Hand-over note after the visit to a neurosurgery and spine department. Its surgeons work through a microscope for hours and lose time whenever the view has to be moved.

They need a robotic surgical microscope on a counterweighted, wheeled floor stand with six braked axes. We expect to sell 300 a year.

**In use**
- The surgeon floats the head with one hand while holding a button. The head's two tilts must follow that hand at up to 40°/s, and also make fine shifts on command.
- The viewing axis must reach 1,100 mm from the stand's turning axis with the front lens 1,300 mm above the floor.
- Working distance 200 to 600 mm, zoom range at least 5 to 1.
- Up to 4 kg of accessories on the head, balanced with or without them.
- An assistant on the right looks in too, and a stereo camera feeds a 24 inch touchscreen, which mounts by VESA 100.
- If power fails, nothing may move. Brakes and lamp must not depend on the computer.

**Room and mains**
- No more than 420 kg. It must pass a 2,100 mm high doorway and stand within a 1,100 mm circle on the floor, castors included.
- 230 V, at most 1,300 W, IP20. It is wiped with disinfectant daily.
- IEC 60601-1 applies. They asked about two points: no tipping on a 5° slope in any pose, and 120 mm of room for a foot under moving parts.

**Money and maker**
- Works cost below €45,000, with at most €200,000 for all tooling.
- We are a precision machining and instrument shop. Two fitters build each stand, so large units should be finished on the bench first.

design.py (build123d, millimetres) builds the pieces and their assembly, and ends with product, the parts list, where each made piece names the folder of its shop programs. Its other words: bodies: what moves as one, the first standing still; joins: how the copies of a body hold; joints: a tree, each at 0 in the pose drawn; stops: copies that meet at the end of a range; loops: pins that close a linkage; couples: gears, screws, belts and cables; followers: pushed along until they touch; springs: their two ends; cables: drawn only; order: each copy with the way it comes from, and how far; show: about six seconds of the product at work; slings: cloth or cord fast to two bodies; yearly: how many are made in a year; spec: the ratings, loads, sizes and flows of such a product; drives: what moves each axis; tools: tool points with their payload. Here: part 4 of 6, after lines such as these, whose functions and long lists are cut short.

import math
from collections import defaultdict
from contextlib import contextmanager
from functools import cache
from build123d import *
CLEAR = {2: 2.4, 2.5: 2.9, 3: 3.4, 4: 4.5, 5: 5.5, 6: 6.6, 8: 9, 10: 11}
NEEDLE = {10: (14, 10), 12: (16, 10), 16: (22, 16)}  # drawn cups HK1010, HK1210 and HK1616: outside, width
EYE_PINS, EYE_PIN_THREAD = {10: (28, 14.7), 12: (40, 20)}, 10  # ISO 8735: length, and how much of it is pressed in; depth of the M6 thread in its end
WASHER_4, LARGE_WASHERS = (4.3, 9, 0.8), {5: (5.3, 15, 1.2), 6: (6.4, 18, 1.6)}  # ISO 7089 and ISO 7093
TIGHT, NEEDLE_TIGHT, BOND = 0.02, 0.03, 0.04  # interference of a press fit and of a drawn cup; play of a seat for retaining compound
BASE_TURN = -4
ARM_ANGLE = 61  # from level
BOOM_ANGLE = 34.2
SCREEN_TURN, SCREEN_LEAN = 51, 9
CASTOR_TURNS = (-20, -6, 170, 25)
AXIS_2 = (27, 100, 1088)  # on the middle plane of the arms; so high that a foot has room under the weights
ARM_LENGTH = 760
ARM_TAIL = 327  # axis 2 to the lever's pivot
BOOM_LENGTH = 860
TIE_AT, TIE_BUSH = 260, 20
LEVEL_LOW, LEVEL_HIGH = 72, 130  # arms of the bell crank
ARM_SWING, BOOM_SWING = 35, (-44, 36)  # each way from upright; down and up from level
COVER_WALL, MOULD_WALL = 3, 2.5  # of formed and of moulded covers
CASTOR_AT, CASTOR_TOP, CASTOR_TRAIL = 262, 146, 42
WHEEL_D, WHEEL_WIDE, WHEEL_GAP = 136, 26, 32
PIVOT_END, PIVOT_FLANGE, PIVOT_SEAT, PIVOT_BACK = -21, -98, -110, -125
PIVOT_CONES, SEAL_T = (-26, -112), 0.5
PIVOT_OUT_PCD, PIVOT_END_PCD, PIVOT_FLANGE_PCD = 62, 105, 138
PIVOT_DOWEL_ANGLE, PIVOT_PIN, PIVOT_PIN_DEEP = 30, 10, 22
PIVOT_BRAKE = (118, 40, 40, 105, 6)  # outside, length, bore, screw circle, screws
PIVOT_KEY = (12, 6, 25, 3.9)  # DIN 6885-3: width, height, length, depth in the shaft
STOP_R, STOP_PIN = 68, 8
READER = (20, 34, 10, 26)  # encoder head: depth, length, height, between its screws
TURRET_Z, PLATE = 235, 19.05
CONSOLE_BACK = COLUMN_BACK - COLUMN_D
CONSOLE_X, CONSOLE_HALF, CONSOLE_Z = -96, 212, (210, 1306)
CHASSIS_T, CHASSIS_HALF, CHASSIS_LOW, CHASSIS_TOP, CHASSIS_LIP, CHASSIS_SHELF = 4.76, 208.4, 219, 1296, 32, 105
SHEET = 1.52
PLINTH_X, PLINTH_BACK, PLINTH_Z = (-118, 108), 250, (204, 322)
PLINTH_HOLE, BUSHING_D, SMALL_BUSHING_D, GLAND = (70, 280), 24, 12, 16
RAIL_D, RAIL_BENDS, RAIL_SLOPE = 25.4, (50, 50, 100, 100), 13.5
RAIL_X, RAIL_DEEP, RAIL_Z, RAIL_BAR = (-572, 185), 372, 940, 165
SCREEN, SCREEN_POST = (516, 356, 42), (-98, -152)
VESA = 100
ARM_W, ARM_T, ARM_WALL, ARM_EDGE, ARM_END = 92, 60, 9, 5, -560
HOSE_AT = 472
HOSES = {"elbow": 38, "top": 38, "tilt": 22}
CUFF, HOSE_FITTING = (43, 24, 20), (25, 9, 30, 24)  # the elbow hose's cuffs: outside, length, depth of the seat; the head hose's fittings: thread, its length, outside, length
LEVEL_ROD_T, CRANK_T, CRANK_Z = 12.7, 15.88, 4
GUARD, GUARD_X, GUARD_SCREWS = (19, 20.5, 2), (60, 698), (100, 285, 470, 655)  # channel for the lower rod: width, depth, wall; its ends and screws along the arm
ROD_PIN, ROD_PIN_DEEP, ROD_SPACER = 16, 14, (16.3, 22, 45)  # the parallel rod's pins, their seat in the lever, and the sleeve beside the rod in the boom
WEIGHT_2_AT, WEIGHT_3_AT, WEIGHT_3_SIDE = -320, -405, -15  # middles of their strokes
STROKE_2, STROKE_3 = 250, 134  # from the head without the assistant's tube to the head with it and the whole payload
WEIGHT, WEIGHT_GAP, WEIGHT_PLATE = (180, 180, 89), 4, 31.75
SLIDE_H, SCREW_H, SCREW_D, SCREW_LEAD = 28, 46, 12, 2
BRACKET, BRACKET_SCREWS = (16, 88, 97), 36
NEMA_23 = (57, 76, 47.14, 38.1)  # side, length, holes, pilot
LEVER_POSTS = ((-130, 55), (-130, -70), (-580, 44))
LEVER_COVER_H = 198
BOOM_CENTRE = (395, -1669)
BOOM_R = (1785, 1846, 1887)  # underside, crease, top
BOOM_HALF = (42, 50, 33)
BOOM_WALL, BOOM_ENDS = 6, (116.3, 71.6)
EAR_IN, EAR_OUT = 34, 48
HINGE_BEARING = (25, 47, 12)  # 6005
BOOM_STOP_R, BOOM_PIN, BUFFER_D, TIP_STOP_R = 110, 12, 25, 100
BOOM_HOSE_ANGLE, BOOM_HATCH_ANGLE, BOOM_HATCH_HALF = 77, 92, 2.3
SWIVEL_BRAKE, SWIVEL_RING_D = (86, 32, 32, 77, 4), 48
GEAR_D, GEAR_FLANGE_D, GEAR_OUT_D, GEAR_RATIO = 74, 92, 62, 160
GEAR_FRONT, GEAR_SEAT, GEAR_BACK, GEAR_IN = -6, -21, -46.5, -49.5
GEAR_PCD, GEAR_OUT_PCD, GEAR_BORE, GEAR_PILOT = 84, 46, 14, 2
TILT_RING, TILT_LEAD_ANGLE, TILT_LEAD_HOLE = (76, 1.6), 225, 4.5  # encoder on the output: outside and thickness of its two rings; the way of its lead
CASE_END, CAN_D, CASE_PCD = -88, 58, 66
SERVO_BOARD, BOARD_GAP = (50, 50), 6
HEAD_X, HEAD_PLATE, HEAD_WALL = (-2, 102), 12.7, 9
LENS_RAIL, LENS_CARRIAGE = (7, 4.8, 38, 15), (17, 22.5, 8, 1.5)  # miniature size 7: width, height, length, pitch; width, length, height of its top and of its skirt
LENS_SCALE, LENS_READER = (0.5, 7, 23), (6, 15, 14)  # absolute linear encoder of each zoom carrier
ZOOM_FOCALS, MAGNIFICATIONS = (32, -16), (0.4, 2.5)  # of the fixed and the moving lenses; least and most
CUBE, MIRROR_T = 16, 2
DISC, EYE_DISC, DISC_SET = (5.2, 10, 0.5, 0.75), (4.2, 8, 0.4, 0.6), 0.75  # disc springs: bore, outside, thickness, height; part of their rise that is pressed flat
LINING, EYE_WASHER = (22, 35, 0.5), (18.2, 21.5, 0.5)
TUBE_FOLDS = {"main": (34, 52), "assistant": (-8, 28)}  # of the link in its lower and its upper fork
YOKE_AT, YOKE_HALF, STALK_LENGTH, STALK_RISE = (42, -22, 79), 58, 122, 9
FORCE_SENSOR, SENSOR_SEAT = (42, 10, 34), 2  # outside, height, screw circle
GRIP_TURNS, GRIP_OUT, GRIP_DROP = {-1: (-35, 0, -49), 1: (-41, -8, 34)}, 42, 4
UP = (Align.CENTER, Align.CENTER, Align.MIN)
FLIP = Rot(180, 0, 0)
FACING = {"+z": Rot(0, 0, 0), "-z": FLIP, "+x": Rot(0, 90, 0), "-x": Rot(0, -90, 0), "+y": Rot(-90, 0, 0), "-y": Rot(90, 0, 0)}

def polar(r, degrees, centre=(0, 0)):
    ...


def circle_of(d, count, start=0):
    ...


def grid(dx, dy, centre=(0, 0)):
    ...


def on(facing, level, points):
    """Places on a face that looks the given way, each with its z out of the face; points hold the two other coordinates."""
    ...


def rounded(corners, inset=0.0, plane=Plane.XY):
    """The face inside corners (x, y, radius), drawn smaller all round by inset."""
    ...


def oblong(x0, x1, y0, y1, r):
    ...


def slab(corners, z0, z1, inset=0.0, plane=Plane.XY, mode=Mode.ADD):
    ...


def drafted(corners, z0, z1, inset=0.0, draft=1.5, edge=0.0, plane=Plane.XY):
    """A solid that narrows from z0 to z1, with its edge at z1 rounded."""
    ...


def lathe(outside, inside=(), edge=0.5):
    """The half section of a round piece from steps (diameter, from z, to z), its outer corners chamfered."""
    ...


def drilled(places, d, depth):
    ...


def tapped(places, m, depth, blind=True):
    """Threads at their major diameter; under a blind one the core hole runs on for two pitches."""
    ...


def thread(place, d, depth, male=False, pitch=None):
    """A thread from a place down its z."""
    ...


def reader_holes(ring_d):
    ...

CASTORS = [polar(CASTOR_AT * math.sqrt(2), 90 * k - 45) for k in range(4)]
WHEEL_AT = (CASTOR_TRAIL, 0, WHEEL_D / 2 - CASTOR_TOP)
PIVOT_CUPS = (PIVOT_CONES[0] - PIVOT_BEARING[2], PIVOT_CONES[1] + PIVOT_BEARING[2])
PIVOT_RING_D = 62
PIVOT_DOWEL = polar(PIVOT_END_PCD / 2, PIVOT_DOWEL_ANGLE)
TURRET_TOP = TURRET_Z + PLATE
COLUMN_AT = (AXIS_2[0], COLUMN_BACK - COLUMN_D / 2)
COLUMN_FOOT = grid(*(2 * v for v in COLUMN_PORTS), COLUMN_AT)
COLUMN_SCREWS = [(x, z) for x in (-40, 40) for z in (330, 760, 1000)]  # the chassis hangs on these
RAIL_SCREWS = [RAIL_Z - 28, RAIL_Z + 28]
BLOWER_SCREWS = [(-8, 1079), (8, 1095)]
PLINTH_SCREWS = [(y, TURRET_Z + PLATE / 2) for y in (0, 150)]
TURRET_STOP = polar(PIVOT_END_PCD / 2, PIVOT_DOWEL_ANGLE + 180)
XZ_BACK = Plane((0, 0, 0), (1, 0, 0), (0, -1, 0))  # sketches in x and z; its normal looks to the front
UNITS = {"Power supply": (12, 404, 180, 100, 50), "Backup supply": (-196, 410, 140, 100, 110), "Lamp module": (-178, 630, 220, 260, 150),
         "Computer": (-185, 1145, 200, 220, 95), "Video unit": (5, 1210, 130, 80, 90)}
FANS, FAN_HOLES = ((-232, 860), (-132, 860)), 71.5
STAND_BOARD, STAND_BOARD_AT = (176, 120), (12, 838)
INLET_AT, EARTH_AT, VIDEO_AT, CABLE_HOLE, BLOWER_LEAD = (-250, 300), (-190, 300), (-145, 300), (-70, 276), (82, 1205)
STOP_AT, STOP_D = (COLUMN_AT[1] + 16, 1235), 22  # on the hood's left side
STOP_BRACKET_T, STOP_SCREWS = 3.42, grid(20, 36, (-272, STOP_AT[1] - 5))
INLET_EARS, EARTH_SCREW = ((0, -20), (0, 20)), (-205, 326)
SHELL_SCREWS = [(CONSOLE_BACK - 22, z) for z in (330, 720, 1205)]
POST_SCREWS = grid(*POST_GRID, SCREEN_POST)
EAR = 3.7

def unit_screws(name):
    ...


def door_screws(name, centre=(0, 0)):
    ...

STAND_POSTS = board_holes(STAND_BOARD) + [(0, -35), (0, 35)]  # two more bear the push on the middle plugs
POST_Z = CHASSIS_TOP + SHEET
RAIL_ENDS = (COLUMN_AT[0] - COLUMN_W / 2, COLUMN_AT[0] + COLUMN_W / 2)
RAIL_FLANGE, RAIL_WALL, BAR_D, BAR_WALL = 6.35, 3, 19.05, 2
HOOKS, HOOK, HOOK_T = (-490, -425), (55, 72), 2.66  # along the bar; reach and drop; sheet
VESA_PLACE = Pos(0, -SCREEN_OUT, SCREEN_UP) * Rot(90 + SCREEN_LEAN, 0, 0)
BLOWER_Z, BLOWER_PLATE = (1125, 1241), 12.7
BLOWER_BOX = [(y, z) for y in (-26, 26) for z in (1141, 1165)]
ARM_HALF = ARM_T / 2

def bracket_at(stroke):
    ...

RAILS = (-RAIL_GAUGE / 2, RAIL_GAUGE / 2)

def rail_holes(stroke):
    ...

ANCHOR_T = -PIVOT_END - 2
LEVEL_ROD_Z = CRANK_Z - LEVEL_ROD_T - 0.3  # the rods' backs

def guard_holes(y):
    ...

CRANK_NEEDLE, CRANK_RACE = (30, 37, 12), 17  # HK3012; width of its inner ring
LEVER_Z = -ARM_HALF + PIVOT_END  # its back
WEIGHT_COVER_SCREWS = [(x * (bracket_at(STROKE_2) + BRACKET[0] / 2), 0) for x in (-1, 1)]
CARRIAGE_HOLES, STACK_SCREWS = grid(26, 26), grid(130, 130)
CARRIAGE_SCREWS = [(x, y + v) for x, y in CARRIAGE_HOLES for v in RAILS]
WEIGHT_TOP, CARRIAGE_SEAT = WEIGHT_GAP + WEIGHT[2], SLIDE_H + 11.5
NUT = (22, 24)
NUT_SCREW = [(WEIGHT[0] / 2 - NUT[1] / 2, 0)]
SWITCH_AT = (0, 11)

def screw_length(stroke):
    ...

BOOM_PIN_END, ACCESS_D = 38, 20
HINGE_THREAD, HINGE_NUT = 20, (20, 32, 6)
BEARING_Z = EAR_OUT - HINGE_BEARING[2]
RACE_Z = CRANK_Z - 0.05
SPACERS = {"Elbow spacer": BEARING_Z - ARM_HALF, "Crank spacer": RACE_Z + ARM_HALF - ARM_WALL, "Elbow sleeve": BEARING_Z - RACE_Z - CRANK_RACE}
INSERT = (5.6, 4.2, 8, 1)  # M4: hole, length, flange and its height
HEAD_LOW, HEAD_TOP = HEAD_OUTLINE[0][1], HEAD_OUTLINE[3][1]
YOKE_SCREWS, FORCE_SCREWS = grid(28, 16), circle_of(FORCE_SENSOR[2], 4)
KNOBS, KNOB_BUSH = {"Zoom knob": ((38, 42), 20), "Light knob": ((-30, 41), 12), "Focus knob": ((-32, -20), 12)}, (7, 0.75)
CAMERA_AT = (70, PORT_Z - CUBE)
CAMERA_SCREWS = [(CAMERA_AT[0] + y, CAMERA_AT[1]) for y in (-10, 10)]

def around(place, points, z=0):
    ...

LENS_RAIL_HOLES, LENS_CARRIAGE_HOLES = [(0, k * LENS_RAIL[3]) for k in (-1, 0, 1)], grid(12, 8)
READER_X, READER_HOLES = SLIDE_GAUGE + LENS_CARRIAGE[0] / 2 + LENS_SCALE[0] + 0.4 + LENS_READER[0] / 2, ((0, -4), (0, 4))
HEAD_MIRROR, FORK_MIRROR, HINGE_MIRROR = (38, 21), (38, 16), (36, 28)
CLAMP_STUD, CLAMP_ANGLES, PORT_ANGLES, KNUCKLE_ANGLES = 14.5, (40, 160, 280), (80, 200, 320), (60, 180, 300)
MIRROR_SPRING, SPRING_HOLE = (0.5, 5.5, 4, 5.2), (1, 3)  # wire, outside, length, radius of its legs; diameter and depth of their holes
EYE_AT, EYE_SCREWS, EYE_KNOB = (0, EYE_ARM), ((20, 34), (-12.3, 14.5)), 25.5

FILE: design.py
# ---- Grips
def stalk_root(side):
    """Where a stalk screws into the yoke, from the yoke's middle; z runs out along the stalk."""
    return Pos(side * YOKE_HALF, 0, 0) * Rot(0, side * (90 - STALK_RISE), 0)


def ball_place(side):
    return Pos((stalk_root(side) * Pos(0, 0, STALK_LENGTH)).position) * Rot(*GRIP_TURNS[side])


YOKE_FOOT, YOKE_T = HEAD_TOP - SENSOR_SEAT + FORCE_SENSOR[1] - YOKE_AT[2], 14
STUD_BORE, STUD_WINDOW = 5, 32  # the keys' lead leaves the ball stud before its pin
BALL_R, BALL_SWING, BALL_NECK = 9, 20, 9
GRIP_BARREL, GRIP_PIN_Y, GRIP_RIB_Z, BARREL_END = 12, -5, -44, -10.5  # a pin across the ball stud takes the hand's force down into the grip


@cache
def make_grip_yoke():
    ends = [(stalk_root(1) * Pos(x, 0, 0)).position for x in (12, -12)]
    half = ((24, YOKE_FOOT, 0), (ends[0].X, ends[0].Z, 0), (ends[1].X, ends[1].Z, 0), (42, 9, 10), (24, YOKE_FOOT + YOKE_T, 10))
    with BuildPart() as yoke:
        slab((*half, *((-x, z, r) for x, z, r in half[::-1])), -12.7, 12.7, plane=XZ_BACK)
        tapped([stalk_root(side) for side in (-1, 1)], 8, 12, blind=False)
        drilled([stalk_root(side) for side in (-1, 1)], 6.8, YOKE_HALF - 1)  # for the leads of the grips
        drilled(on("-z", YOKE_FOOT, YOKE_SCREWS), CLEAR[4], YOKE_T)
        drilled(on("-z", YOKE_FOOT, [(0, 0)]), 9, YOKE_T - 5)
    return yoke.part


@cache
def make_grip_stalk(side):
    """A jointed arm whose lever clamps its ball."""
    root, ball = stalk_root(side), ball_place(side)
    half = ((0, -10, 0), (4, -10, 0), (4, 0, 0), (11.5, 0, 1), (12.5, 58, 40), (8.5, 84, 20), (8.5, STALK_LENGTH - 22, 10), (11, STALK_LENGTH - 6, 0), (0, STALK_LENGTH - 6, 0))
    lever = [(-side * x, z, r) for x, z, r in ((6, 48, 0), (6, 70, 0), (19, 78, 10), (33, 118, 2), (38, 116, 2), (24, 72, 20))]
    mouth = math.radians(BALL_SWING) + math.asin(BALL_NECK / 2 / BALL_R)
    with BuildPart() as stalk:
        revolve(root * rounded(half, plane=Plane.XZ), Axis(root))
        slab(lever, -4, 4, plane=Plane(root * Rot(90, 0, 0)))
        with Locations(ball):
            Sphere(BALL_R + 4.5)
            Sphere(BALL_R + 0.04, mode=Mode.SUBTRACT)
        with Locations(ball * FACING["-y"] * Pos(0, 0, 1)):
            Cone(1, 1 + 20 * math.tan(mouth), 20, align=UP, mode=Mode.SUBTRACT)
    return stalk.part


GRIP_ROWS = ((24, -2, 7, 8), (19, -3, 14, 17), (2, -4, 17, 23), (-24, -8, 16, 19), (-52, -12, 17, 20), (-82, -11, 17, 20), (-106, -6, 15, 17), (-119, -2, 11, 12), (-124, 0, 5, 6))  # z, middle y, half width, half depth
GRIP_KEYS = [Pos(x, y, z) * Rot(lean, 0, 0) for x, y, z, lean in ((-7, -21, 10, 70), (7, -21, 10, 70), (0, -12, 20, 35), (0, 14, -13, -105), (0, 9, -27, -95))]


@cache
def make_ball_stud():
    with BuildPart() as stud:
        Sphere(BALL_R)
        revolve(lathe([(BALL_NECK, 0, 20), (GRIP_BARREL, 20, GRIP_OUT - BARREL_END)]), Axis.Z)
        drilled(on("-z", -BALL_R, [(0, 0)]), STUD_BORE, BALL_R + STUD_WINDOW + 3)
        drilled(on("-y", -GRIP_BARREL, [(0, STUD_WINDOW)]), STUD_BORE + 1, GRIP_BARREL)
        drilled(on("+y", GRIP_BARREL, [(0, GRIP_OUT - GRIP_PIN_Y)]), 6 - TIGHT, 2 * GRIP_BARREL)
    return stud.part


GRIP_FINGERS, GRIP_KEY_D = ((13, -47), (12, -68), (14, -89), (18, -108)), 10


@cache
def grip_skin(wall):
    """Half a handgrip from its joint on x = 0, or the room in it."""
    top, foot = GRIP_ROWS[0][0], GRIP_ROWS[-1][0]
    with BuildPart() as skin:
        for z, y, wide, deep in GRIP_ROWS:
            with BuildSketch(Plane.XY.offset(z - wall * (z > 10) + wall * (z < -110))), Locations((0, y)):
                Ellipse(wide - wall * (0.5 if z in (top, foot) else 1), deep - wall * (0.5 if z in (top, foot) else 1))
        loft()
        split(bisect_by=Plane.YZ)
        for z, up in ((top - wall - 0.1, 1), (foot + wall + 0.1, -1)):
            split(bisect_by=Plane((0, 0, z), z_dir=(0.04, 0, up)), keep=Keep.BOTTOM)
        with Locations(*on("+x", -1, GRIP_FINGERS)):
            Cone(10.3 + wall, 11.3 + wall, 25, align=UP, mode=Mode.SUBTRACT)
    return skin.part


@cache
def grip_moulding():
    with BuildPart() as shell:
        add(grip_skin(0))
        add(grip_skin(MOULD_WALL), mode=Mode.SUBTRACT)
        for rib in (oblong(0.5, 3.1, GRIP_DROP - 10, GRIP_DROP + 10, 0), oblong(-40, 10, GRIP_RIB_Z - 1.3, GRIP_RIB_Z + 1.3, 0)):  # seats of the ball stud and of its pin
            add(drafted(rib, 20, 0, draft=1, plane=Plane.YZ) & grip_skin(1))
        drilled(on("+y", 30, [(0, GRIP_DROP)]), GRIP_BARREL + 0.2, 30.2)
        drilled(on("+z", GRIP_RIB_Z + 2, [(0, GRIP_PIN_Y)]), 6.2, 4)
        drilled([key * Pos(0, 0, 10) for key in GRIP_KEYS[2:]], GRIP_KEY_D + 0.3, 16)
    return shell.part


@cache
def make_right_grip_shell():
    with BuildPart() as shell:
        add(grip_moulding())
        drilled([GRIP_KEYS[1] * Pos(0, 0, 10)], GRIP_KEY_D + 0.3, 26)
    return shell.part


@cache
def make_left_grip_shell():
    return make_right_grip_shell().mirror(Plane.YZ)


@cache
def make_grip_key():
    with BuildPart() as key:
        revolve(lathe([(GRIP_KEY_D, -5, 2), (8, 2, 5.5)], edge=0.8), Axis.Z)
    return key.part


# ================================================================ List of pieces
LIGHT, GREY, DARK, BLACK = "#d4d5d1 paint", "#8f918e paint", "#1c1c1e paint", "black plastic"
ALU, STEEL, C45, COVER = "aluminium 6061-T6", "mild steel S235", "steel C45", "ABS V0"
pieces = {}


def made(material, finish, *names, **more):
    for name in names:
        pieces[name] = {"folder": name.lower().replace(" ", "_"), "material": material, "finish": finish, **more}


def bought(what, material, parts, **more):
    """A bought item, or the parts of a bought unit: name, finish, grams, and the threads in it."""
    for name, finish, grams, *threads in parts:
        pieces[name] = {"bought": what, "material": material, "finish": finish, "grams": grams, **({"threads": threads} if threads else {}), **more}


def threads(places, d, depth):
    return [thread(place, d, depth) for place in places]


def stud(d, length, pitch=None):
    return thread(Pos(), d, length, True, pitch)


made("cast iron", DARK, "Base frame")
made("aluminium A356", LIGHT, "Boom", "Cranked arm")
made(COVER, LIGHT, "Base cover", "Console shell", "Lever cover", "Weight cover")
made("aluminium 6063-T6", LIGHT, "Column", "Lower arm", "Rod guard")
made("steel DC01", LIGHT, "Plinth cover", "Console hood")
made("steel DC01", "zinc steel", "Lamp door", "Battery door")
made("aluminium 5052-H32", LIGHT, "Crank cover")
made("structural steel S355", DARK, "Push rail")
made(STEEL, DARK, "Long cross bar", "Short cross bar", "Rail flange", "Cable hook")
made(STEEL, "zinc steel", "Chassis", "Stop bracket", "Turret plate", "Sliding weight", "Weight plate", "Pivot housing")
made(STEEL, LIGHT, "Lever", threads=threads(on("-z", 0, LEVER_POSTS), 8, PLATE))
made(STEEL, LIGHT, "Parallel rod", threads=threads(on("+z", PLATE, [(ARM_TAIL + TIE_AT, 0)]), 10, PLATE))
made(STEEL, GREY, "Lower level rod")
made(C45, "zinc steel", "Upper level rod", "Tie bush")
made("stainless steel 303", "stainless steel", "Rotor shaft")
made(C45, "blackened steel", "Pivot shaft", "Shoulder shaft", "Swivel shaft", "Elbow pin", "Tip shaft", "Drag ring", "Bell crank", "Tip lever", *SPACERS)
made(C45, "zinc steel", "Tie post", threads=[stud(10, 16)])
made(ALU, "aluminium", "Cover post", threads=[stud(8, 14)])
made(ALU, "aluminium", "Slide bracket", "Gear plate", "Motor case")
made(ALU, LIGHT, "Level anchor", "Rod clevis", "Tie link", "Tie cap", "Elbow cap", "Tip cap", "Tip bracket", "Swivel housing", "Swivel cap", "Swivel collar", "Head housing", "Head side plate", "Tube mount", "Tube fork", "Tube link",
     "Fork cheek", "Left prism housing", "Right prism housing", "Left eyepiece holder", "Right eyepiece holder", "Eye bridge", "Head back cover", "Port flange", "Port tube", "Port knuckle", "Port stub", "Grip yoke")
made(ALU, DARK, "Blower bracket")
made(ALU, "black anodised", "Optics spine", "Optics deck", "Lower deck", "Prism sleeve", "Focus carrier", "Zoom carrier", "Mirror bracket", "Mirror carrier", "Objective ring", "Tube ring", "Assistant ring", "Port ring")
made("spring steel", "steel", "Lens spring")
made("PA12", LIGHT, "Arm plug", "Hose outlet", "Hose inlet", "Boom hatch")
made(COVER, LIGHT, "Boom end cap", "Tip cover", "Tilt cover", "Tilt cover back", "Crank ear", "Motor cover", "Gear drum", "Head front")
made(COVER, GREY, "Head shield")
made(COVER, BLACK, "Left grip shell", "Right grip shell")
made("FR4", "green plastic", "Stand board", "Servo board", "Head board")

bought("twin-wheel medical castor 136 mm with total lock, M16 stem, 150 kg", "polyamide and steel",
       [("Castor stem", "zinc steel", 170, thread(Pos(0, 0, 25), 16, 25, True)), ("Castor fork", "#a9aaa6 plastic", 520), ("Castor wheels", "#c4c5c0 plastic", 480), ("Castor tyre", "#55565a rubber", 95)])
bought("taper roller bearing 30210, 50 x 90 x 21.75", "bearing steel", [("Pivot cup", "steel", 190), ("Pivot cone", "steel", 350)])
bought("taper roller bearing 32008, 40 x 68 x 19", "bearing steel", [("Swivel cup", "steel", 95), ("Swivel cone", "steel", 180)])
bought("metal sealing ring for taper roller bearing 30210, outer lip", "zinc-plated steel", [("Pivot seal", "zinc steel", 20)])
bought("metal sealing ring for taper roller bearing 32008, outer lip", "zinc-plated steel", [("Swivel seal", "zinc steel", 12)])
for what, m, pitch, high, grams, name in (("KM10", 50, 1.5, 11, 140, "Pivot locknut"), ("KM8", 40, 1.5, 9, 85, "Swivel locknut"), ("KM4", HINGE_THREAD, 1, HINGE_NUT[2], 19, "Hinge locknut")):
    bought(f"slotted locknut {what}, M{m}x{pitch}, DIN 981", "steel", [(name, "steel", grams, thread(Pos(0, 0, high), m, high, pitch=pitch))])
bought("parallel key 12 x 6 x 25, DIN 6885", "steel", [("Pivot key", "steel", 13)])
bought("parallel key 10 x 6 x 20, DIN 6885", "steel", [("Swivel key", "steel", 8)])
bought("permanent-magnet brake 80 N m, 24 V 36 W, bore 40", "steel",
       [("Pivot brake", "blackened steel", 1900, *threads(on("+z", PIVOT_BRAKE[1], reader_holes(PIVOT_RING_D)), 3, 8)), ("Pivot armature", "steel", 700)])
bought("permanent-magnet brake 15 N m, 24 V 20 W, bore 32", "steel",
       [("Swivel brake", "blackened steel", 750, *threads(on("+z", SWIVEL_BRAKE[1], reader_holes(SWIVEL_RING_D)), 3, 8)), ("Swivel armature", "steel", 280)])
bought("permanent-magnet brake 1 N m, 24 V 8 W, bore 12", "steel", [("Motor brake", "blackened steel", 210), ("Motor armature", "steel", 55)])
for size, name, grams in ((PIVOT_RING_D, "Pivot", 120), (SWIVEL_RING_D, "Swivel", 70)):
    bought(f"magnetic encoder ring {size}, absolute 18 bit", "steel", [(f"{name} encoder ring", "steel", grams)])
    bought(f"magnetic encoder reader for ring {size}, SSI, 5 V 0.1 A", "zinc die casting", [(f"{name} encoder reader", "zinc", 30)])
for name in ("Hinge inner ring", "Hinge outer ring"):
    pieces[name] = {"bought": "BEARING 6005"}
for name in ("Screw inner ring", "Screw outer ring"):
    pieces[name] = {"bought": "BEARING 6001"}
for name in ("Rotor inner ring", "Rotor outer ring"):
    pieces[name] = {"bought": "BEARING 6802"}
for d, (outside, wide) in (*NEEDLE.items(), (CRANK_NEEDLE[0], CRANK_NEEDLE[1:])):
    bought(f"drawn cup needle bearing HK{d:02}{wide:02}, {d} x {outside} x {wide}", "bearing steel", [(f"Needle bearing {d}", "steel", round(0.0035 * (outside**2 - d**2) * wide))])
bought(f"needle bearing inner ring IR {HINGE_BEARING[0]} x {CRANK_NEEDLE[0]} x {CRANK_RACE}", "bearing steel", [("Crank race", "steel", 27)])
bought(f"polyurethane spring tube {BUFFER_D} x {BOOM_PIN}, 90 Shore A, cut to length", "polyurethane rubber", [("Boom buffer", "black rubber", 31)])
for d, (long, deep) in EYE_PINS.items():
    bought(f"hardened dowel pin {d} m6 x {long} with M6 thread, ISO 8735 A, 60 HRC, ground", "hardened steel",
           [(f"Eye pin {d}", "steel", round(0.0062 * (d * d * long - 30 * EYE_PIN_THREAD)), thread(Pos(0, 0, long - deep), 6, EYE_PIN_THREAD))])
for m, (bore, outside, thick) in LARGE_WASHERS.items():
    bought(f"large washer {bore} x {outside} x {thick}, ISO 7093", "steel", [(f"Large washer {m}", "zinc steel", round(0.0062 * (outside**2 - bore**2) * thick, 1))])
bought("spacer sleeve {} x {} x {}".format(*ROD_SPACER), "polyamide", [("Rod spacer", BLACK, 9)])
bought(f"locking cuff for corrugated hose {HOSES['elbow']} mm, with claws", "polyamide", [("Hose cuff", BLACK, 9)])
bought(f"swivel fitting M25x1.5 for corrugated hose {HOSES['tilt']} mm, with claws", "polyamide", [("Hose fitting", BLACK, 11, stud(*HOSE_FITTING[:2], 1.5))])
bought("slotted ring or lock nut M25x1.5, 4 slots, 33 x 5", "brass", [("Fitting nut", "nickel", 13, thread(Pos(0, 0, 5), HOSE_FITTING[0], 5, pitch=1.5))])
bought("cable tie 4.8 x 200 on a low adhesive saddle 19 x 19", "nylon", [("Low cable tie", BLACK, 2)])
for d in (14, ACCESS_D):
    bought(f"hole plug {d} mm, flat head", "nylon", [(f"Hole plug {d}", "#d4d5d1 plastic", 1)])
for name, d in (("Cable bushing", BUSHING_D), ("Small cable bushing", SMALL_BUSHING_D)):
    bought(f"snap bushing (grommet) for a {d} mm hole", "nylon", [(name, BLACK, 1)])
bought(f"cable gland M{GLAND}x1.5, long thread, for cables of 5 to 10", "nylon", [("Cable gland", BLACK, 7, stud(GLAND, 10, 1.5))])
bought(f"slotted ring or lock nut M{GLAND}x1.5, 4 slots, 23 x 4", "brass", [("Gland nut", "nickel", 6, thread(Pos(0, 0, 4), GLAND, 4, pitch=1.5))])
bought("cable tie 4.8 x 200 on an adhesive saddle 19 x 19", "nylon", [("Cable tie", BLACK, 2)])
bought("knurled insert M4 with flange, for plastics", "brass", [("Threaded insert", "brass", 0.8, thread(Pos(0, 0, INSERT[3]), 4, INSERT[1] + INSERT[3]))])
for name, size, force, grams in (("Disc spring", DISC, 325, 0.2), ("Small disc spring", EYE_DISC, 210, 0.1)):
    bought("disc spring DIN 2093 A, {1} x {0} x {2}, {4} N".format(*size, force), "spring steel 51CrV4", [(name, "blackened steel", grams)], flexible=True)
bought("button head screw M5 x 12, ISO 7380, with thread lock patch", "steel", [("Hinge screw", "blackened steel", 2.5, stud(5, 12))])
for length in (6, 10):
    bought(f"cone point set screw M4 x {length}, ISO 4027", "steel", [(f"Cone screw M4x{length}", "blackened steel", round(0.07 * length, 1), thread(Pos(0, 0, length), 4, length - 1.5, True))])
bought(f"miniature profile rail size {LENS_RAIL[0]}, precision class, cut to length", "stainless steel", [("Lens rail", "stainless steel", 8)])
bought(f"ball carriage for miniature profile rail size {LENS_RAIL[0]}, preloaded", "stainless steel",
       [("Lens carriage", "stainless steel", 10, *threads(on("+z", LENS_CARRIAGE[2], LENS_CARRIAGE_HOLES), 2, 2.5))])
bought("self-adhesive glass scale {2} x {1} x {0}, absolute track".format(*LENS_SCALE), "glass", [("Lens scale", "chrome", 0.2)])
bought("miniature absolute linear encoder reader, 0.1 micron, SSI, 5 V 0.1 A", "aluminium", [("Lens reader", DARK, 3, *threads(on("-z", 0, READER_HOLES), 2, 5))])
bought("torsion spring {} x {}, 6 turns, axial legs, wound up 90 to 135 degrees, 10 to 15 N mm".format(*MIRROR_SPRING), "spring steel",
       [(f"{name.title()} {end} mirror spring", "steel", 0.2) for name in TUBE_FOLDS for end in ("lower", "upper")], flexible=True)
bought("thrust washer {} x {} x {}".format(*EYE_WASHER), "acetal", [("Ocular washer", "white plastic", 0.1)])
bought("three-sided folding bellows of coated cloth, 50 wide, with adhesive ends", "fabric", [(f"{name.title()} {end} bellows", "#b9bab6 fabric", 1.5) for name in TUBE_FOLDS for end in ("lower", "upper")])
bought("friction washer {} x {} x {}".format(*LINING), "phenolic friction lining", [("Friction lining", "#5a4a3a plastic", 1)])
bought("aluminium spacer 3.2 x 6 x 6", "aluminium", [("Board spacer", "aluminium", 0.4)])
pieces.update({"Encoder magnet": {"bought": "MAGNET 6x3"}, "Earth nut": {"bought": "ISO4032 M6"}})

for name, what, grams in (("Power supply", "medical power supply 100-240 V to 24 V 650 W", 1500), ("Backup supply", "backup supply 24 V 10 A with battery and its protection", 3200),
                          ("Lamp module", "xenon light source 230 V 300 W with spare lamp, changeover, igniter, fan and thermal cut-out", 7500),
                          ("Computer", "embedded computer 24 V 120 W", 3400),
                          ("Video unit", "4K 3D camera control unit 24 V 40 W", 1100)):
    bought(what, "steel case", [(name, "zinc steel", grams)])
bought("latching mushroom stop button for a 22 mm hole, 40 mm head, 1 NC with positive opening, 24 V 2 A", "polyamide",
       [("Stop body", BLACK, 12, stud(STOP_D, 13, 1.5)), ("Stop head", "#c8201c plastic", 18), ("Stop nut", BLACK, 2, thread(Pos(0, 0, 6), STOP_D, 6, pitch=1.5)), ("Stop contacts", BLACK, 20)])
bought("fan 80 x 25, 24 V 3 W", "PBT", [("Fan", BLACK, 90)])
bought("IEC 60320 C14 inlet module with two-pole switch and two fuses, 250 V 10 A", "polyamide", [("Mains inlet", BLACK, 45)])
bought("toothed lock washer 6.4, DIN 6798 A", "spring steel", [("Earth lock washer", "zinc steel", 0.3)])
bought("toothed lock washer 4.3, DIN 6798 A", "spring steel", [("Terminal lock washer", "zinc steel", 0.1)])
bought("crimp lug M4 for the earth wire", "tinned copper", [("Earth terminal", "tin", 0.7)])
bought("equipotential pin 6 mm, DIN 42801", "brass", [("Earth pin", "nickel", 14, stud(6, 14))])
bought("monitor post with friction swivel, VESA 100", "aluminium", [("Screen foot", LIGHT, 240), ("Screen swivel", LIGHT, 520)])
bought("medical touchscreen 24 inch, 24 V 45 W, VESA 100", "ABS and glass",
       [("Touchscreen", "#d4d5d1 plastic", 5200, *threads(on("-z", 0, grid(VESA, VESA)), 4, 10)), ("Screen glass", "#0c0d10 plastic", 900)])
bought("drape suction blower 24 V 12 W", "ABS", [("Drape blower", "#d4d5d1 plastic", 480, *threads(on("-x", BLOWER_PLATE, BLOWER_BOX), 4, 10)), ("Blower spout", BLACK, 7)])
bought("foot control panel, 14 functions, IPX8, with its lead", "ABS and rubber",
       [("Foot panel", "#d4d5d1 plastic", 2100), ("Foot rocker", "#3a3b3d rubber", 260), ("Foot button", "black rubber", 6), ("Foot joystick", "black rubber", 30)])
bought("profile rail size 15, cut to length", "bearing steel", [("Slide rail", "steel", 420), ("Long slide rail", "steel", 610)])
bought("ball carriage for profile rail size 15", "bearing steel", [("Slide carriage", "steel", 180, *threads(on("+z", SLIDE_H, CARRIAGE_HOLES), 4, 5))])
bought("lead screw stepper motor NEMA 23 x 76, 2 N m, 2.8 A, Tr12 x 2 cut to length", "steel",
       [("Weight stepper", "blackened steel", 1050), ("Weight screw", "steel", 275), ("Long weight screw", "steel", 365), ("Weight nut", "bronze", 55)])
bought("inductive proximity switch M8 x 1, 24 V", "stainless steel", [("End switch", "stainless steel", 4, thread(Pos(0, 0, 15.5), 8, 15.5, True, 1))])
bought(f"strain wave reducer, unit 20, {GEAR_RATIO} to 1, 52 N m, with crossed roller bearing", "steel",
       [("Gear housing", "steel", 560, *threads(on("-z", GEAR_BACK, circle_of(CASE_PCD, 4)), 3, 10)), ("Gear output", "steel", 340, *threads(on("+z", 0, circle_of(GEAR_OUT_PCD, 6)), 5, 11)),
        ("Wave generator", "steel", 90)])
bought(f"inductive ring encoder {TILT_RING[0]} x {GEAR_OUT_D}, absolute 18 bit, SSI, 3.3 V", "glass epoxy", [("Tilt encoder reader", "green plastic", 6), ("Tilt encoder ring", "green plastic", 5)])
bought("frameless torque motor 50 x 14, bore 26, 0.42 N m at 3.5 A, 24 V, Hall sensors", "steel, copper and magnets", [("Stator", "copper", 112), ("Rotor", "nickel", 38)])
bought("lead screw stepper motor 15 mm, 5 V 0.3 A, M3 x 0.5", "steel",
       [("Lens stepper", "steel", 12), ("Focus screw", "stainless steel", 4), ("Zoom screw", "stainless steel", 3), ("Lens nut", "brass", 2)])

for name, what, grams in (("Front lens", "plano-concave lens 50 mm, f -72 mm, N-LAK9", 42), ("Focus lens", "achromatic doublet 46 mm, f 83 mm, 20 thick", 82),
                          ("Zoom lens", f"achromatic doublet 16 mm, f {ZOOM_FOCALS[0]} mm", 3), ("Variator lens", f"achromatic doublet 16 mm, f {ZOOM_FOCALS[1]} mm", 3),
                          ("Tube lens", "achromatic doublet 18 mm, f 280 mm", 3), ("Relay lens", "achromatic doublet 19 mm, f 60 mm", 4), ("Splitter cube", f"beam splitter cube {CUBE} mm, passes 80%", 10),
                          ("Erecting prism", "Pechan prism in a 19 mm cell", 13), ("Pupil prism", "rhomboid prism 7 x 18, offset 7.5", 2),
                          ("Left eye prism", "Porro prism of the second kind, 16 mm, left", 50), ("Right eye prism", "Porro prism of the second kind, 16 mm, right", 50)):
    bought(what, "glass", [(name, "clear", grams)])
for name, (wide, long) in (("Head mirror", HEAD_MIRROR), ("Fork mirror", FORK_MIRROR), ("Hinge mirror", HINGE_MIRROR)):
    bought(f"front-surface mirror {wide} x {long} x {MIRROR_T}", "glass", [(name, "chrome", round(0.0025 * wide * long * MIRROR_T))])
bought(f"elliptical front-surface mirror 46 x 15 x {MIRROR_T}", "glass", [("Knuckle mirror", "chrome", 3)])
bought("six-axis force and torque sensor 42 mm, 300 N, 20 N m, hollow, 5 V, CAN", "aluminium", [("Force sensor", LIGHT, 45, *threads(on("+z", FORCE_SENSOR[1], YOKE_SCREWS), 4, 8))])
bought("light guide condenser with fold mirror", "aluminium and glass", [("Illuminator", DARK, 35)])
bought("4K stereo camera head, 12 V 6 W", "aluminium", [("Stereo camera", DARK, 190, *threads(on("+x", 0, [(y - CAMERA_AT[0], 0) for y, _ in CAMERA_SCREWS]), 3, 8))])
bought("widefield eyepiece 12.5 x, 30 mm barrel, with eyecup", "aluminium and glass", [("Eyepiece", BLACK, 130)])
bought("knurled thumb screw M4, 20 mm head", "polyamide and steel", [("Eyepiece knob", BLACK, 8, stud(4, EYE_KNOB - 15))])
bought("knurled thumb screw M4, 12 mm head, cone point", "polyamide and steel", [("Tube clamp", BLACK, 4, stud(4, CLAMP_STUD - 1.5))])
bought("rotary encoder with knob, bush M7 x 0.75, 5 V", "brass and ABS", [("Knob encoder", "nickel", 3.5, stud(KNOB_BUSH[0], HEAD_WALL - 1, KNOB_BUSH[1])), *((name, BLACK, 4) for name in KNOBS)])
bought("laser distance sensor 5 V 1 W, stud M8 x 1", "ABS", [("Focus sensor", BLACK, 30, stud(8, HEAD_WALL - 1, 1))])
bought("circular connector M8 x 1, 4 poles, socket and plug", "brass and TPU", [("Sensor plug", BLACK, 9, stud(8, HEAD_WALL - 1, 1))])
for hand, side in (("Left", -1), ("Right", 1)):
    bought(f"articulated arm with ball joint and clamping lever, {hand.lower()}, M8, hollow", "aluminium",
           [(f"{hand} stalk", DARK, 140, thread(stalk_root(side), 8, 10, True)), (f"{hand} ball stud", "stainless steel", 55)])
bought("sealed push button 10 mm, 24 V 0.1 A", "polyamide", [("Grip key", BLACK, 2)])


# ================================================================ Where each copy lies, and how it gets there
# Locknuts, set screws and the screws that keep rods and pins in place are set with thread locker.
at, bodies, joins, order = defaultdict(list), defaultdict(list, base=[]), [], []
joints, loops, couples, stops, drives, springs = [], [], [], [], [], []
benches = [order]
X, Y, Z = (1, 0, 0), (0, 1, 0), (0, 0, 1)


def spot(place, *local):
    return [round(v, 3) for v in (place * Pos(*local)).position]


def way(place, local=Z):
    return [round(v, 5) for v in (place * Pos(local)).position - place.position]


def lay(name, body, *places):
    """Adds copies, and gives their names."""
    at[name] += places
    names = [f"{name}-{k + 1}" for k in range(len(at[name]) - len(places), len(at[name]))]
    bodies[body] += names
    return names


def step(copies, place, travel, local=Z):
    """The copies come in along a direction of the place; from the other side if travel is negative."""
    benches[-1].append({"put": list(copies), "from": way(place, tuple(math.copysign(v, travel * v) for v in local)), "travel": abs(travel)})


def put(name, body, places, travel, local=Z, **joined):
    """Lays copies and brings them in, those of one direction in one step; press=, glue= and so on name what they are joined to."""
    places = [places] if isinstance(places, Location) else list(places)
    names, ways = lay(name, body, *places), defaultdict(list)
    for copy, place in zip(names, places):
        ways[tuple(way(place, local))].append((copy, place))
        joins.extend([copy, other, how] for how, other in joined.items())
    for same in ways.values():
        step([copy for copy, _ in same], same[0][1], travel, local)
    return names[0] if len(names) == 1 else names


@contextmanager
def aside(name, place, travel, local=Z):
    """What is put meanwhile is built on the bench, and comes in as one."""
    benches.append([])
    yield
    steps = benches.pop()
    order.append({"group": name, "steps": steps})
    step([f"@{name}"], place, travel, local)


def standard(name, code, body, places, travel, **joined):
    pieces[name] = {"bought": code}
    return put(name, body, places, travel, **joined)


def screws(m, length, body, frame, places, sunk_by=0):
    return standard(f"Screw M{m}x{length}", f"ISO4762 M{m}x{length}", body, [frame * p for p in places], length + sunk_by + 12)


def button_screws(m, length, body, frame, places):
    return standard(f"Button screw M{m}x{length}", f"ISO7380 M{m}x{length}", body, [frame * p for p in places], length + 12)


def set_screws(m, length, body, frame, places):
    return standard(f"Set screw M{m}x{length}", f"ISO4026 M{m}x{length}", body, [frame * p for p in places], length + 2)


def tapping_screws(length, body, frame, places):
    return standard(f"Tapping screw 3.9x{length}", f"TAPPING 3.9x{length}", body, [frame * p for p in places], length + 2)


def dowels(d, length, body, places, seat, travel=None):
    bought(f"hardened dowel pin {d} m6 x {length}, ISO 8734", "hardened steel", [(f"Dowel {d}x{length}", "steel", round(0.0062 * d * d * length, 1))])
    return put(f"Dowel {d}x{length}", body, places, travel or length + 2, press=seat)


def from_the_side(centre, reach):
    """The copies of the last step have no straight way in: each comes toward the z of centre first."""
    last = benches[-1].pop()
    for copy in last["put"]:
        name, number = copy.rsplit("-", 1)
        x, y, _ = (centre.inverse() * at[name][int(number) - 1]).position
        side = way(centre, (*polar(reach, math.degrees(math.atan2(y, x))), 0))
        benches[-1].append({"put": [copy], "path": [[round(v * last["travel"], 3) for v in last["from"]], side]})


def in_two_moves(place, first):
    """The copies of the last step are brought in line first, from that way of the place."""
    last = benches[-1].pop()
    benches[-1].append({"put": last["put"], "path": [[round(v * last["travel"], 3) for v in last["from"]], way(place, first)]})


def deeper(places, by):
    return [place * Pos(0, 0, -by) for place in places]


def joint(name, parent, body, place, reach=None, kind="hinge", local=Z, **more):
    joints.append({"name": name, "type": kind, "on": parent, "moves": body, "at": spot(place, 0, 0, 0), "axis": way(place, local),
                   **({"range": [round(v, 2) for v in reach]} if reach else {}), **more})


def ends(name, between):
    reach = next(j["range"] for j in joints if j["name"] == name)
    stops.extend({"joint": name, "at": value, "between": list(pair)} for value, pair in zip(reach, between))


def loop(first, second, place):
    loops.append({"between": [first, second], "at": spot(place, 0, 0, 0), "axis": way(place)})


def bearing(outer, inner, fixed, turning, place, travel, seat):
    rings = lay(outer, fixed, place) + lay(inner, turning, place)
    step(rings, place, travel)
    joins.append([rings[0], seat, "press"])
    return rings[1]


def braked_end(size, brake, key, ring_d, housing, shaft, fixed, turning, spindle, screw, brakes=1):
    """Keys, brakes in line and encoder on a shaft's end; z runs from the first brake's seat outward."""
    _, long, bore, pcd, m = brake
    back = brakes * long
    for k in range(brakes):
        put(f"{size} key", turning, shaft * on("+x", bore / 2 - key[3], [(0, (k + 0.5) * long)])[0], 12, press=spindle)
        pair = lay(f"{size} brake", fixed, housing * Pos(0, 0, k * long)) + lay(f"{size} armature", turning, shaft * Pos(0, 0, k * long))
        step(pair, housing, back + 30)
        joins.append([pair[1], spindle, "glue"])  # the key drives; retaining compound keeps the air gap that was set
    screws(m, screw, fixed, housing, on("+z", back, circle_of(pcd, 4, 45)))
    put(f"{size} encoder ring", turning, shaft * Pos(0, 0, back + 0.5), 16, glue=spindle)
    put(f"{size} encoder reader", fixed, housing * Pos(0, 0, back), 16)
    screws(3, 16, fixed, housing, on("+z", back + READER[2], reader_holes(ring_d)))
    return pair


def pivot_unit(housing, shaft, fixed, turning, shaft_name="Pivot shaft", brakes=1):
    """Gives the housing's dowel and the two parts of the last brake."""
    longer = (brakes - 1) * PIVOT_BRAKE[1]
    shell = put("Pivot housing", fixed, housing, 100)
    front, rear = Pos(0, 0, PIVOT_CUPS[0]), Pos(0, 0, PIVOT_CUPS[1]) * FLIP
    cones = [bearing("Pivot cup", "Pivot cone", fixed, turning, housing * seat, 40, shell) for seat in (front, rear)]
    put("Pivot seal", turning, shaft * front, 20)
    spindle = put(shaft_name, turning, shaft, 170 + longer)
    joins.extend([cone, spindle, "press"] for cone in cones)
    put("Pivot seal", turning, shaft * rear, 70 + longer)
    put("Pivot locknut", turning, shaft * Pos(0, 0, PIVOT_CONES[1] - SEAL_T) * FLIP, 70 + longer)
    back = Pos(0, 0, PIVOT_BACK) * FLIP
    brake = braked_end("Pivot", PIVOT_BRAKE, PIVOT_KEY, PIVOT_RING_D, housing * back, shaft * back, fixed, turning, spindle, 50 + longer, brakes)
    return dowels(PIVOT_PIN, 40, fixed, housing * Pos(*PIVOT_DOWEL, PIVOT_END - PIVOT_PIN_DEEP), shell), brake


PIVOT_FLANGE_SCREWS = on("+z", PIVOT_FLANGE, circle_of(PIVOT_FLANGE_PCD, 4, 45))
HERE = Pos()

# ---- Base and axis 1
BASE = Rot(0, 0, BASE_TURN)
put("Base frame", "base", BASE, 300)
for k, (centre, turn) in enumerate(zip(CASTORS, CASTOR_TURNS), 1):
    stem = BASE * Pos(*centre, CASTOR_TOP)
    fork = stem * Rot(0, 0, turn)
    axle = fork * Pos(WHEEL_AT) * FACING["+y"]
    step(lay("Castor stem", "base", stem) + lay("Castor fork", f"castor {k}", fork) + lay("Castor wheels", f"wheels {k}", axle)
         + lay("Castor tyre", f"wheels {k}", *(axle * side * Pos(0, 0, WHEEL_GAP / 2) for side in (HERE, FLIP))), stem, -40)
    joint(f"castor {k} swivel", "base", f"castor {k}", stem)
    joint(f"castor {k} roll", f"castor {k}", f"wheels {k}", axle)
put("Base cover", "base", BASE, 40, glue="Base frame-1")
TURRET = Pos(0, 0, TURRET_Z)
with aside("axis 1", TURRET, 160):
    base_dowel, brake = pivot_unit(BASE * TURRET, TURRET, "base", "turret")
screws(8, 25, "base", BASE * TURRET, PIVOT_FLANGE_SCREWS)
with aside("column", TURRET, 40):
    plate = put("Turret plate", "turret", TURRET, 40)
    turret_pin = dowels(PIVOT_PIN, 36, "turret", TURRET * Pos(*TURRET_STOP, PLATE - 36), plate)
    put("Column", "turret", Pos(*COLUMN_AT, TURRET_TOP), 40)
    screws(10, 35, "turret", TURRET, on("-z", 10.5, COLUMN_FOOT))
screws(8, 20, "turret", TURRET, on("+z", PLATE - 9, circle_of(PIVOT_OUT_PCD, 6)))
STAND_SWING = 180 - 2 * math.degrees(math.asin(PIVOT_PIN / PIVOT_END_PCD))
joint("stand swivel", "base", "turret", TURRET, (BASE_TURN - STAND_SWING, BASE_TURN + STAND_SWING), holds_by=brake)
ends("stand swivel", [(turret_pin, base_dowel)] * 2)


def link(point, angle):
    """A link's place in the plane of the arms, its z to the front."""
    return Pos(point[0], AXIS_2[1], point[1]) * Rot(90, 0, 0) * Rot(0, 0, angle)


SHOULDER_AT = (AXIS_2[0], AXIS_2[2])
ELBOW_AT, TAIL_AT = polar(ARM_LENGTH, ARM_ANGLE, SHOULDER_AT), polar(-ARM_TAIL, ARM_ANGLE, SHOULDER_AT)
TIP_AT = polar(BOOM_LENGTH, BOOM_ANGLE, ELBOW_AT)
ARM, BOOM, BELL, TIP = link(SHOULDER_AT, ARM_ANGLE), link(ELBOW_AT, BOOM_ANGLE), link(ELBOW_AT, 0), link(TIP_AT, 0)
PIVOT_2 = link(SHOULDER_AT, 0) * Pos(0, 0, ARM_HALF) * FLIP
with aside("axis 2", PIVOT_2, 130):
    _, brake_2 = pivot_unit(PIVOT_2 * Rot(0, 0, 90), ARM * Pos(0, 0, ARM_HALF) * FLIP * Rot(0, 0, 30), "turret", "lower arm", "Shoulder shaft", 2)
screws(8, 25, "turret", PIVOT_2, PIVOT_FLANGE_SCREWS)

# ---- Console
INSIDE = CONSOLE_BACK - CHASSIS_T


def inside(points, out=0):
    return on("-y", INSIDE - out, points)


def gland(place, wall):
    put("Cable gland", "turret", place, 14)
    put("Gland nut", "turret", place * Pos(0, 0, -wall) * FLIP, 14)


chassis = put("Chassis", "turret", HERE, -200, Y)
put("Cable bushing", "turret", inside([CABLE_HOLE]), 10, press=chassis)
put("Small cable bushing", "turret", inside([BLOWER_LEAD]), 10, press=chassis)
gland(on("+y", CONSOLE_BACK, [VIDEO_AT])[0], CHASSIS_T)
screws(6, 14, "turret", HERE, inside([(COLUMN_AT[0] + x, z) for x, z in COLUMN_SCREWS]))
for name, (x, z, *_) in UNITS.items():
    put(name, "turret", inside([(x, z)]), 200)
    screws(4, 8, "turret", HERE, inside(unit_screws(name), EAR))
for door, name in (("Lamp door", "Lamp module"), ("Battery door", "Backup supply")):
    opening = on("+y", CONSOLE_BACK, [UNITS[name][:2]])[0]
    put(door, "turret", opening, 20)
    button_screws(4, 6, "turret", opening, on("+z", SHEET, door_screws(name)))
put("Fan", "turret", inside(FANS), 60)
screws(4, 30, "turret", HERE, inside([p for fan in FANS for p in grid(FAN_HOLES, FAN_HOLES, fan)], 25))


def board(name, body, place, holes, length):
    """A board on spacers; place lies on the face that it is screwed to."""
    put("Board spacer", body, around(place, holes), 20)
    put(name, body, place * Pos(0, 0, BOARD_GAP), 20)
    screws(3, length, body, place, on("+z", BOARD_GAP + 1.6, holes))


board("Stand board", "turret", inside([STAND_BOARD_AT])[0], STAND_POSTS, 12)
put("Mains inlet", "turret", on("+y", CONSOLE_BACK, [INLET_AT]), 40)
screws(3, 8, "turret", on("+y", CONSOLE_BACK, [INLET_AT])[0], on("+z", 3, INLET_EARS))
put("Earth pin", "turret", on("+y", CONSOLE_BACK, [EARTH_AT]), 20)
put("Earth lock washer", "turret", inside([EARTH_AT]), 20)
put("Earth nut", "turret", inside([EARTH_AT], 0.7), 20)
put("Terminal lock washer", "turret", inside([EARTH_SCREW]), 20)
put("Earth terminal", "turret", inside([EARTH_SCREW], 0.5), 20)
screws(4, 6, "turret", HERE, inside([EARTH_SCREW], 1.3))
put("Console shell", "turret", HERE, -300, Y)
button_screws(4, 8, "turret", HERE, [p for facing, side in (("-x", -1), ("+x", 1)) for p in on(facing, CONSOLE_X + side * (CONSOLE_HALF - 0.3), SHELL_SCREWS)])
RAIL = Pos(0, COLUMN_AT[1], RAIL_Z) * Rot(RAIL_SLOPE, 0, 0)
RAIL_FLANGES = [on(facing, x, [(COLUMN_AT[1], RAIL_Z)])[0] for facing, x in zip(("-x", "+x"), RAIL_ENDS)]
with aside("rail", HERE, 520):
    rail = put("Push rail", "turret", RAIL, 40)
    put("Rail flange", "turret", RAIL_FLANGES, -12, weld=rail)
    bar = put("Long cross bar", "turret", RAIL * Pos(RAIL_X[0] + RAIL_D / 2, -RAIL_BAR, 0) * FACING["+x"], 30, weld=rail)
    put("Short cross bar", "turret", RAIL * Pos(RAIL_X[1] - RAIL_D / 2, -RAIL_BAR, 0) * FACING["-x"], 30, weld=rail)
    put("Cable hook", "turret", [Pos(spot(RAIL, x, -RAIL_BAR, 0)) * Pos(0, -BAR_D / 2, 0) for x in HOOKS], -30, Y, weld=bar)
for flange in RAIL_FLANGES:
    screws(8, 18, "turret", flange, on("+z", RAIL_FLANGE, [(z - RAIL_Z, 0) for z in RAIL_SCREWS]))
STOP = on("-x", CONSOLE_X - CHASSIS_HALF, [STOP_AT])[0]
put("Stop bracket", "turret", HERE, 40, Y)
standard("Washer M4", "ISO7089 M4", "turret", on("+y", CONSOLE_BACK + STOP_BRACKET_T, STOP_SCREWS), 10)
screws(4, 8, "turret", HERE, on("+y", CONSOLE_BACK + STOP_BRACKET_T + WASHER_4[2], STOP_SCREWS))
hood = put("Console hood", "turret", HERE, 260, Y)
button = lay("Stop body", "turret", STOP) + lay("Stop head", "stop button", STOP)
step(button, STOP, 20)
put("Stop nut", "turret", STOP * Pos(0, 0, -SHEET - STOP_BRACKET_T) * FLIP, 16)
in_two_moves(HERE, (0, 0, -90))
put("Stop contacts", "turret", STOP, -10)
in_two_moves(HERE, (0, 0, -90))
joint("stop button", "turret", "stop button", STOP, (-5, 0), "slide", holds_by=button)
ends("stop button", [button[::-1]] * 2)
joins.append([put("Cable bushing", "turret", on("+z", POST_Z, [SCREEN_POST]), 16, press=chassis), hood, "press"])
put("Small cable bushing", "turret", on("+x", CONSOLE_X + CHASSIS_HALF, [(COLUMN_AT[1], BLOWER_LEAD[1])]), 10, press=hood)
BLOWER = Pos(RAIL_ENDS[1], COLUMN_AT[1], 0)
with aside("blower", BLOWER, 40, X):
    put("Blower bracket", "turret", BLOWER, 40, X)
    step(lay("Drape blower", "turret", BLOWER) + lay("Blower spout", "turret", BLOWER), BLOWER, 40, X)
    screws(4, 16, "turret", BLOWER, on("-x", 5, BLOWER_BOX))
screws(5, 14, "turret", BLOWER, on("+x", BLOWER_PLATE - 6, BLOWER_SCREWS))
POST = Pos(*SCREEN_POST, POST_Z)
SWIVEL = POST * Rot(0, 0, SCREEN_TURN)
post = lay("Screen foot", "turret", POST) + lay("Screen swivel", "screen", SWIVEL)
step(post, POST, 30)
screws(4, 20, "turret", HERE, on("+z", POST_Z + 14, POST_SCREWS))
from_the_side(POST, 120)
step(lay("Touchscreen", "screen", SWIVEL * VESA_PLACE) + lay("Screen glass", "screen", SWIVEL * VESA_PLACE), SWIVEL, -300, Y)
screws(4, 12, "screen", SWIVEL * VESA_PLACE, on("-z", -4, grid(VESA, VESA)))
joint("screen swivel", "turret", "screen", POST, (-2 * SCREEN_TURN, 0), holds_by=post)
with aside("plinth", HERE, 400, Y):
    put("Plinth cover", "turret", HERE, 20, Y)
    gland(on("+y", PLINTH_BACK, [PLINTH_HOLE])[0], SHEET)
button_screws(4, 8, "turret", HERE, [p for facing, x in zip(("-x", "+x"), PLINTH_X) for p in on(facing, x, PLINTH_SCREWS)])


# ---- Lower arm, lever and weights
def weight_slide(name, carrier, frame, stroke, plates, rail, lead_screw):
    """A weight on its two rails, between two brackets; the stepper is at +x."""
    slide = frame * Pos(WEIGHT_SET[name], 0, 0)
    put(rail, carrier, [frame * Pos(0, y, 0) for y in RAILS], 40)
    screws(4, 16, carrier, frame, on("+z", 15 - 5.3, [(x, y) for x in rail_holes(stroke) for y in RAILS]))
    put("Slide carriage", name, [slide * Pos(0, y, 0) for y in RAILS], bracket_at(stroke) + 35 - WEIGHT_SET[name], X)
    weight = put("Sliding weight", name, slide, 60)
    screws(4, 16, name, slide, on("+z", CARRIAGE_SEAT, CARRIAGE_SCREWS), WEIGHT_TOP - CARRIAGE_SEAT)
    seats = [frame * Rot(0, 0, turn) * Pos(bracket_at(stroke), 0, 0) for turn in (180, 0)]
    brackets = put("Slide bracket", carrier, seats, 90)
    for seat in seats:
        screws(5, 40, carrier, seat, on("+z", 32, [(BRACKET[0] / 2, y) for y in (-BRACKET_SCREWS, BRACKET_SCREWS)]), BRACKET[2] - 34)
        put("End switch", carrier, seat * on("+x", 0.5, [SWITCH_AT])[0], 20)
    far, motor = (seat * on("+x", x, [(0, SCREW_H)])[0] for seat, x in zip(seats, (4, BRACKET[0])))
    inner = bearing("Screw outer ring", "Screw inner ring", carrier, f"{name} screw", far, 20, brackets[0])
    nut = slide * on("+x", WEIGHT[0] / 2 - NUT[1], [(0, SCREW_H)])[0]
    unit = lay("Weight stepper", carrier, motor) + lay(lead_screw, f"{name} screw", motor) + lay("Weight nut", name, nut)
    step(unit, motor, screw_length(stroke) + 10)
    joins.extend(([unit[2], weight, "press"], [inner, unit[1], "press"]))
    screws(4, 16, carrier, motor, on("+z", 5, grid(NEMA_23[2], NEMA_23[2])))
    set_screws(6, 8, name, slide, on("+z", SCREW_H + NUT[0] / 2 + 8, NUT_SCREW))
    for k in range(plates):
        put("Weight plate", name, slide * Pos(0, 0, WEIGHT_TOP + k * WEIGHT_PLATE), 40)
    if plates:
        screws(8, 110, name, slide, on("+z", WEIGHT_TOP + plates * WEIGHT_PLATE, STACK_SCREWS))
    joint(name, carrier, name, slide, [side * stroke / 2 - WEIGHT_SET[name] for side in (-1, 1)], "slide", X)
    ends(name, [(weight, bracket) for bracket in brackets])
    joint(f"{name} screw", carrier, f"{name} screw", motor)
    couples.append({"follows": f"{name} screw", "drive": name, "ratio": -360 / SCREW_LEAD, "between": unit[1:], "unit": True})
    drives.append({"joint": name, "by": unit[:2], "rated": 1000, "peak": 1800, "speed": 10})


WEIGHT_SET = {"arm weight": -38, "lever weight": 18}  # where they balance the head without payload
ANCHOR = PIVOT_2 * Pos(0, 0, PIVOT_END)
ARM_SLIDE = ARM * Pos(WEIGHT_2_AT, 0, ARM_HALF) * Rot(0, 0, 180)
ARM_SCREWS, HARNESS_TIES = circle_of(PIVOT_OUT_PCD, 6, 30), ((100, 22), (330, 22))
LEVER = link(TAIL_AT, BOOM_ANGLE) * Pos(0, 0, LEVER_Z)
LEVER_SLIDE = LEVER * Pos(WEIGHT_3_AT, WEIGHT_3_SIDE, 0) * FLIP
anchor = put("Level anchor", "turret", ANCHOR, 60)

screws(6, 25, "turret", ANCHOR, on("+z", ANCHOR_T - 7, circle_of(PIVOT_END_PCD, 6, 30)))
with aside("lower arm", ARM, -160):
    arm = put("Lower arm", "lower arm", ARM, 80)
    for tie_at, opening in zip(HARNESS_TIES, (0, HOSE_AT - 18)):  # they go in by the bore for axis 2 and by the harness's slot
        run = Vector(opening, 0) - Vector(tie_at)
        put("Cable tie", "lower arm", ARM * Pos(*tie_at, ARM_WALL - ARM_HALF), run.length, (*run.normalized(),), glue=arm)
        in_two_moves(ARM, (0, 0, 70))
    put("Rod guard", "lower arm", ARM, -30, Y)
    button_screws(3, 6, "lower arm", ARM, guard_holes(-GUARD[2]))
    arm_pin = dowels(STOP_PIN, 70, "lower arm", ARM * Pos(STOP_R, 0, 2 - ARM_HALF), arm)
    lever_pin = dowels(STOP_PIN, 70, "lower arm", ARM * Pos(STOP_R - ARM_TAIL, 0, ARM_HALF - 2) * FLIP, arm)
    tie_bush = put("Tie bush", "lower arm", ARM * Pos(TIE_AT, 0, 0), 70, press=arm)
    put("Arm plug", "lower arm", ARM * Pos(ARM_END, 0, 0) * Location(Plane.YZ), -20, glue=arm)
    with aside("lever", LEVER, -60):
        lever = put("Lever", "lever", LEVER, 40)
        weight_slide("lever weight", "lever", LEVER_SLIDE, STROKE_3, 3, "Slide rail", "Weight screw")
        with aside("axis 3", LEVER, -60):
            _, brake_3 = pivot_unit(LEVER * Pos(0, 0, -PIVOT_END), ARM * Pos(-ARM_TAIL, 0, -ARM_HALF) * Rot(0, 0, 30), "lever", "lower arm")
        screws(6, 25, "lever", LEVER, on("+z", PLATE - 7, circle_of(PIVOT_END_PCD, 6)))
    screws(8, 20, "lower arm", ARM * Pos(-ARM_TAIL, 0, 0), on("+z", ARM_WALL - ARM_HALF, ARM_SCREWS), ARM_T)
    weight_slide("arm weight", "lower arm", ARM_SLIDE, STROKE_2, 0, "Long slide rail", "Long weight screw")
    put("Weight cover", "lower arm", ARM_SLIDE, 90)
    button_screws(4, 8, "lower arm", ARM_SLIDE, on("+z", BRACKET[2] + COVER_WALL + 0.1, WEIGHT_COVER_SCREWS))  # the formed wall is thickest at its ends
screws(8, 20, "lower arm", ARM, on("-z", ARM_HALF - ARM_WALL, ARM_SCREWS), ARM_T)
put("Hole plug 14", "lower arm", [ARM * p for p in on("-z", -ARM_HALF, ARM_SCREWS)], 12, press=arm)
put("Cover post", "lever", [LEVER * p for p in on("-z", 0, LEVER_POSTS)], 20)
put("Lever cover", "lever", LEVER, -200)
button_screws(5, 12, "lever", LEVER, on("-z", -LEVER_COVER_H - COVER_WALL, LEVER_POSTS))
joint("shoulder", "turret", "lower arm", ARM, (90 - ARM_SWING - ARM_ANGLE, 90 + ARM_SWING - ARM_ANGLE), holds_by=brake_2, after={"boom lift": round(BOOM_SWING[1] - BOOM_ANGLE + ARM_ANGLE - 90 - ARM_SWING, 1) - 0.2})
ends("shoulder", [(arm_pin, anchor)] * 2)
# The boom's stops count from level, so this range shifts with the shoulder, as far as the lever's slot allows; it is given for the arm as drawn
joint("boom lift", "lower arm", "lever", LEVER, [slope - BOOM_ANGLE for slope in BOOM_SWING], holds_by=brake_3, after={"shoulder": 0})


# ---- Levelling rods, boom and parallel rod
def rod(name, body, place, eyes, d, thick, travel, local=Z):
    """A link with needle bearings pressed into its eyes."""
    with aside(body, place, travel, local):
        copy = put(name, body, place, 20)
        put(f"Needle bearing {d}", body, [place * Pos(x, 0, (thick - NEEDLE[d][1]) / 2) for x in eyes], thick + 2, press=copy)
    return copy


def eye_pin(d, body, place, seat, travel):
    """A pin is pressed through a link's eye into the seat, whose face the place lies on; a washer on its end keeps the link on."""
    long, deep = EYE_PINS[d]
    put(f"Eye pin {d}", body, place, travel, press=seat)
    put("Large washer 6", body, place * Pos(0, 0, long - deep), travel)
    standard("Button screw M6x10", "ISO7380 M6x10", body, place * Pos(0, 0, long - deep + LARGE_WASHERS[6][2]), travel)


LOW_ROD = link(polar(LEVEL_LOW, 0, SHOULDER_AT), ARM_ANGLE) * Pos(0, 0, LEVEL_ROD_Z)
HIGH_ROD = link(polar(LEVEL_HIGH, 90, ELBOW_AT), BOOM_ANGLE) * Pos(0, 0, LEVEL_ROD_Z)
put("Crank spacer", "lower arm", ARM * Pos(ARM_LENGTH, 0, ARM_WALL - ARM_HALF), 80, X)
with aside("bell crank", ARM, 160, X):
    bell = put("Bell crank", "bell crank", BELL * Pos(0, 0, CRANK_Z), 20)
    put(f"Needle bearing {CRANK_NEEDLE[0]}", "bell crank", BELL * Pos(0, 0, CRANK_Z + (CRANK_T - CRANK_NEEDLE[2]) / 2), 20, press=bell)
put("Crank race", "lower arm", BELL * Pos(0, 0, RACE_Z), 40)
# The levelling chain and the parallel rod bear more than eight times their load, so IEC 60601-1 asks for no catch
rod("Lower level rod", "lower level rod", LOW_ROD, (0, ARM_LENGTH), 10, LEVEL_ROD_T, -60, Y)
for body, place, seat in (("turret", link(SHOULDER_AT, 0), anchor), ("bell crank", BELL, bell)):
    eye_pin(10, body, place * Pos(LEVEL_LOW, 0, CRANK_Z) * FLIP, seat, 40)
HINGE_SEATS = [side * Pos(0, 0, BEARING_Z) for side in (HERE, FLIP)]


def boom_buffer(centre, out):
    """It is held between the boom's ears while its pin is pressed through."""
    buffer = put("Boom buffer", "boom", BOOM * Pos(*centre, 0.02 - EAR_IN), 150, out)
    joins.append([buffer, dowels(BOOM_PIN, 80, "boom", BOOM * Pos(*centre, BOOM_PIN_END) * FLIP, boom, 100), "press"])
    return buffer


def on_boom_wall(angle):
    """A place inside the boom's front wall, under its crease: x along the boom, z out of the wall."""
    (low, crease, _), (foot, widest, _) = BOOM_R, BOOM_HALF
    slope = math.degrees(math.atan2(widest - foot, crease - low))
    return Pos(*BOOM_CENTRE, 0) * Rot(0, 0, angle) * Pos(crease, 0, widest) * Rot(0, -slope, 0) * Pos(-16, 0, -BOOM_WALL) * Rot(0, 0, 90) * FLIP


BOOM_TIES = {104.5: 104.5, 102: 102, 99.3: 99.3, 86: BOOM_HATCH_ANGLE, BOOM_HATCH_ANGLE: BOOM_HATCH_ANGLE, 80: 76}  # each tie's angle, and that of the opening it goes in by
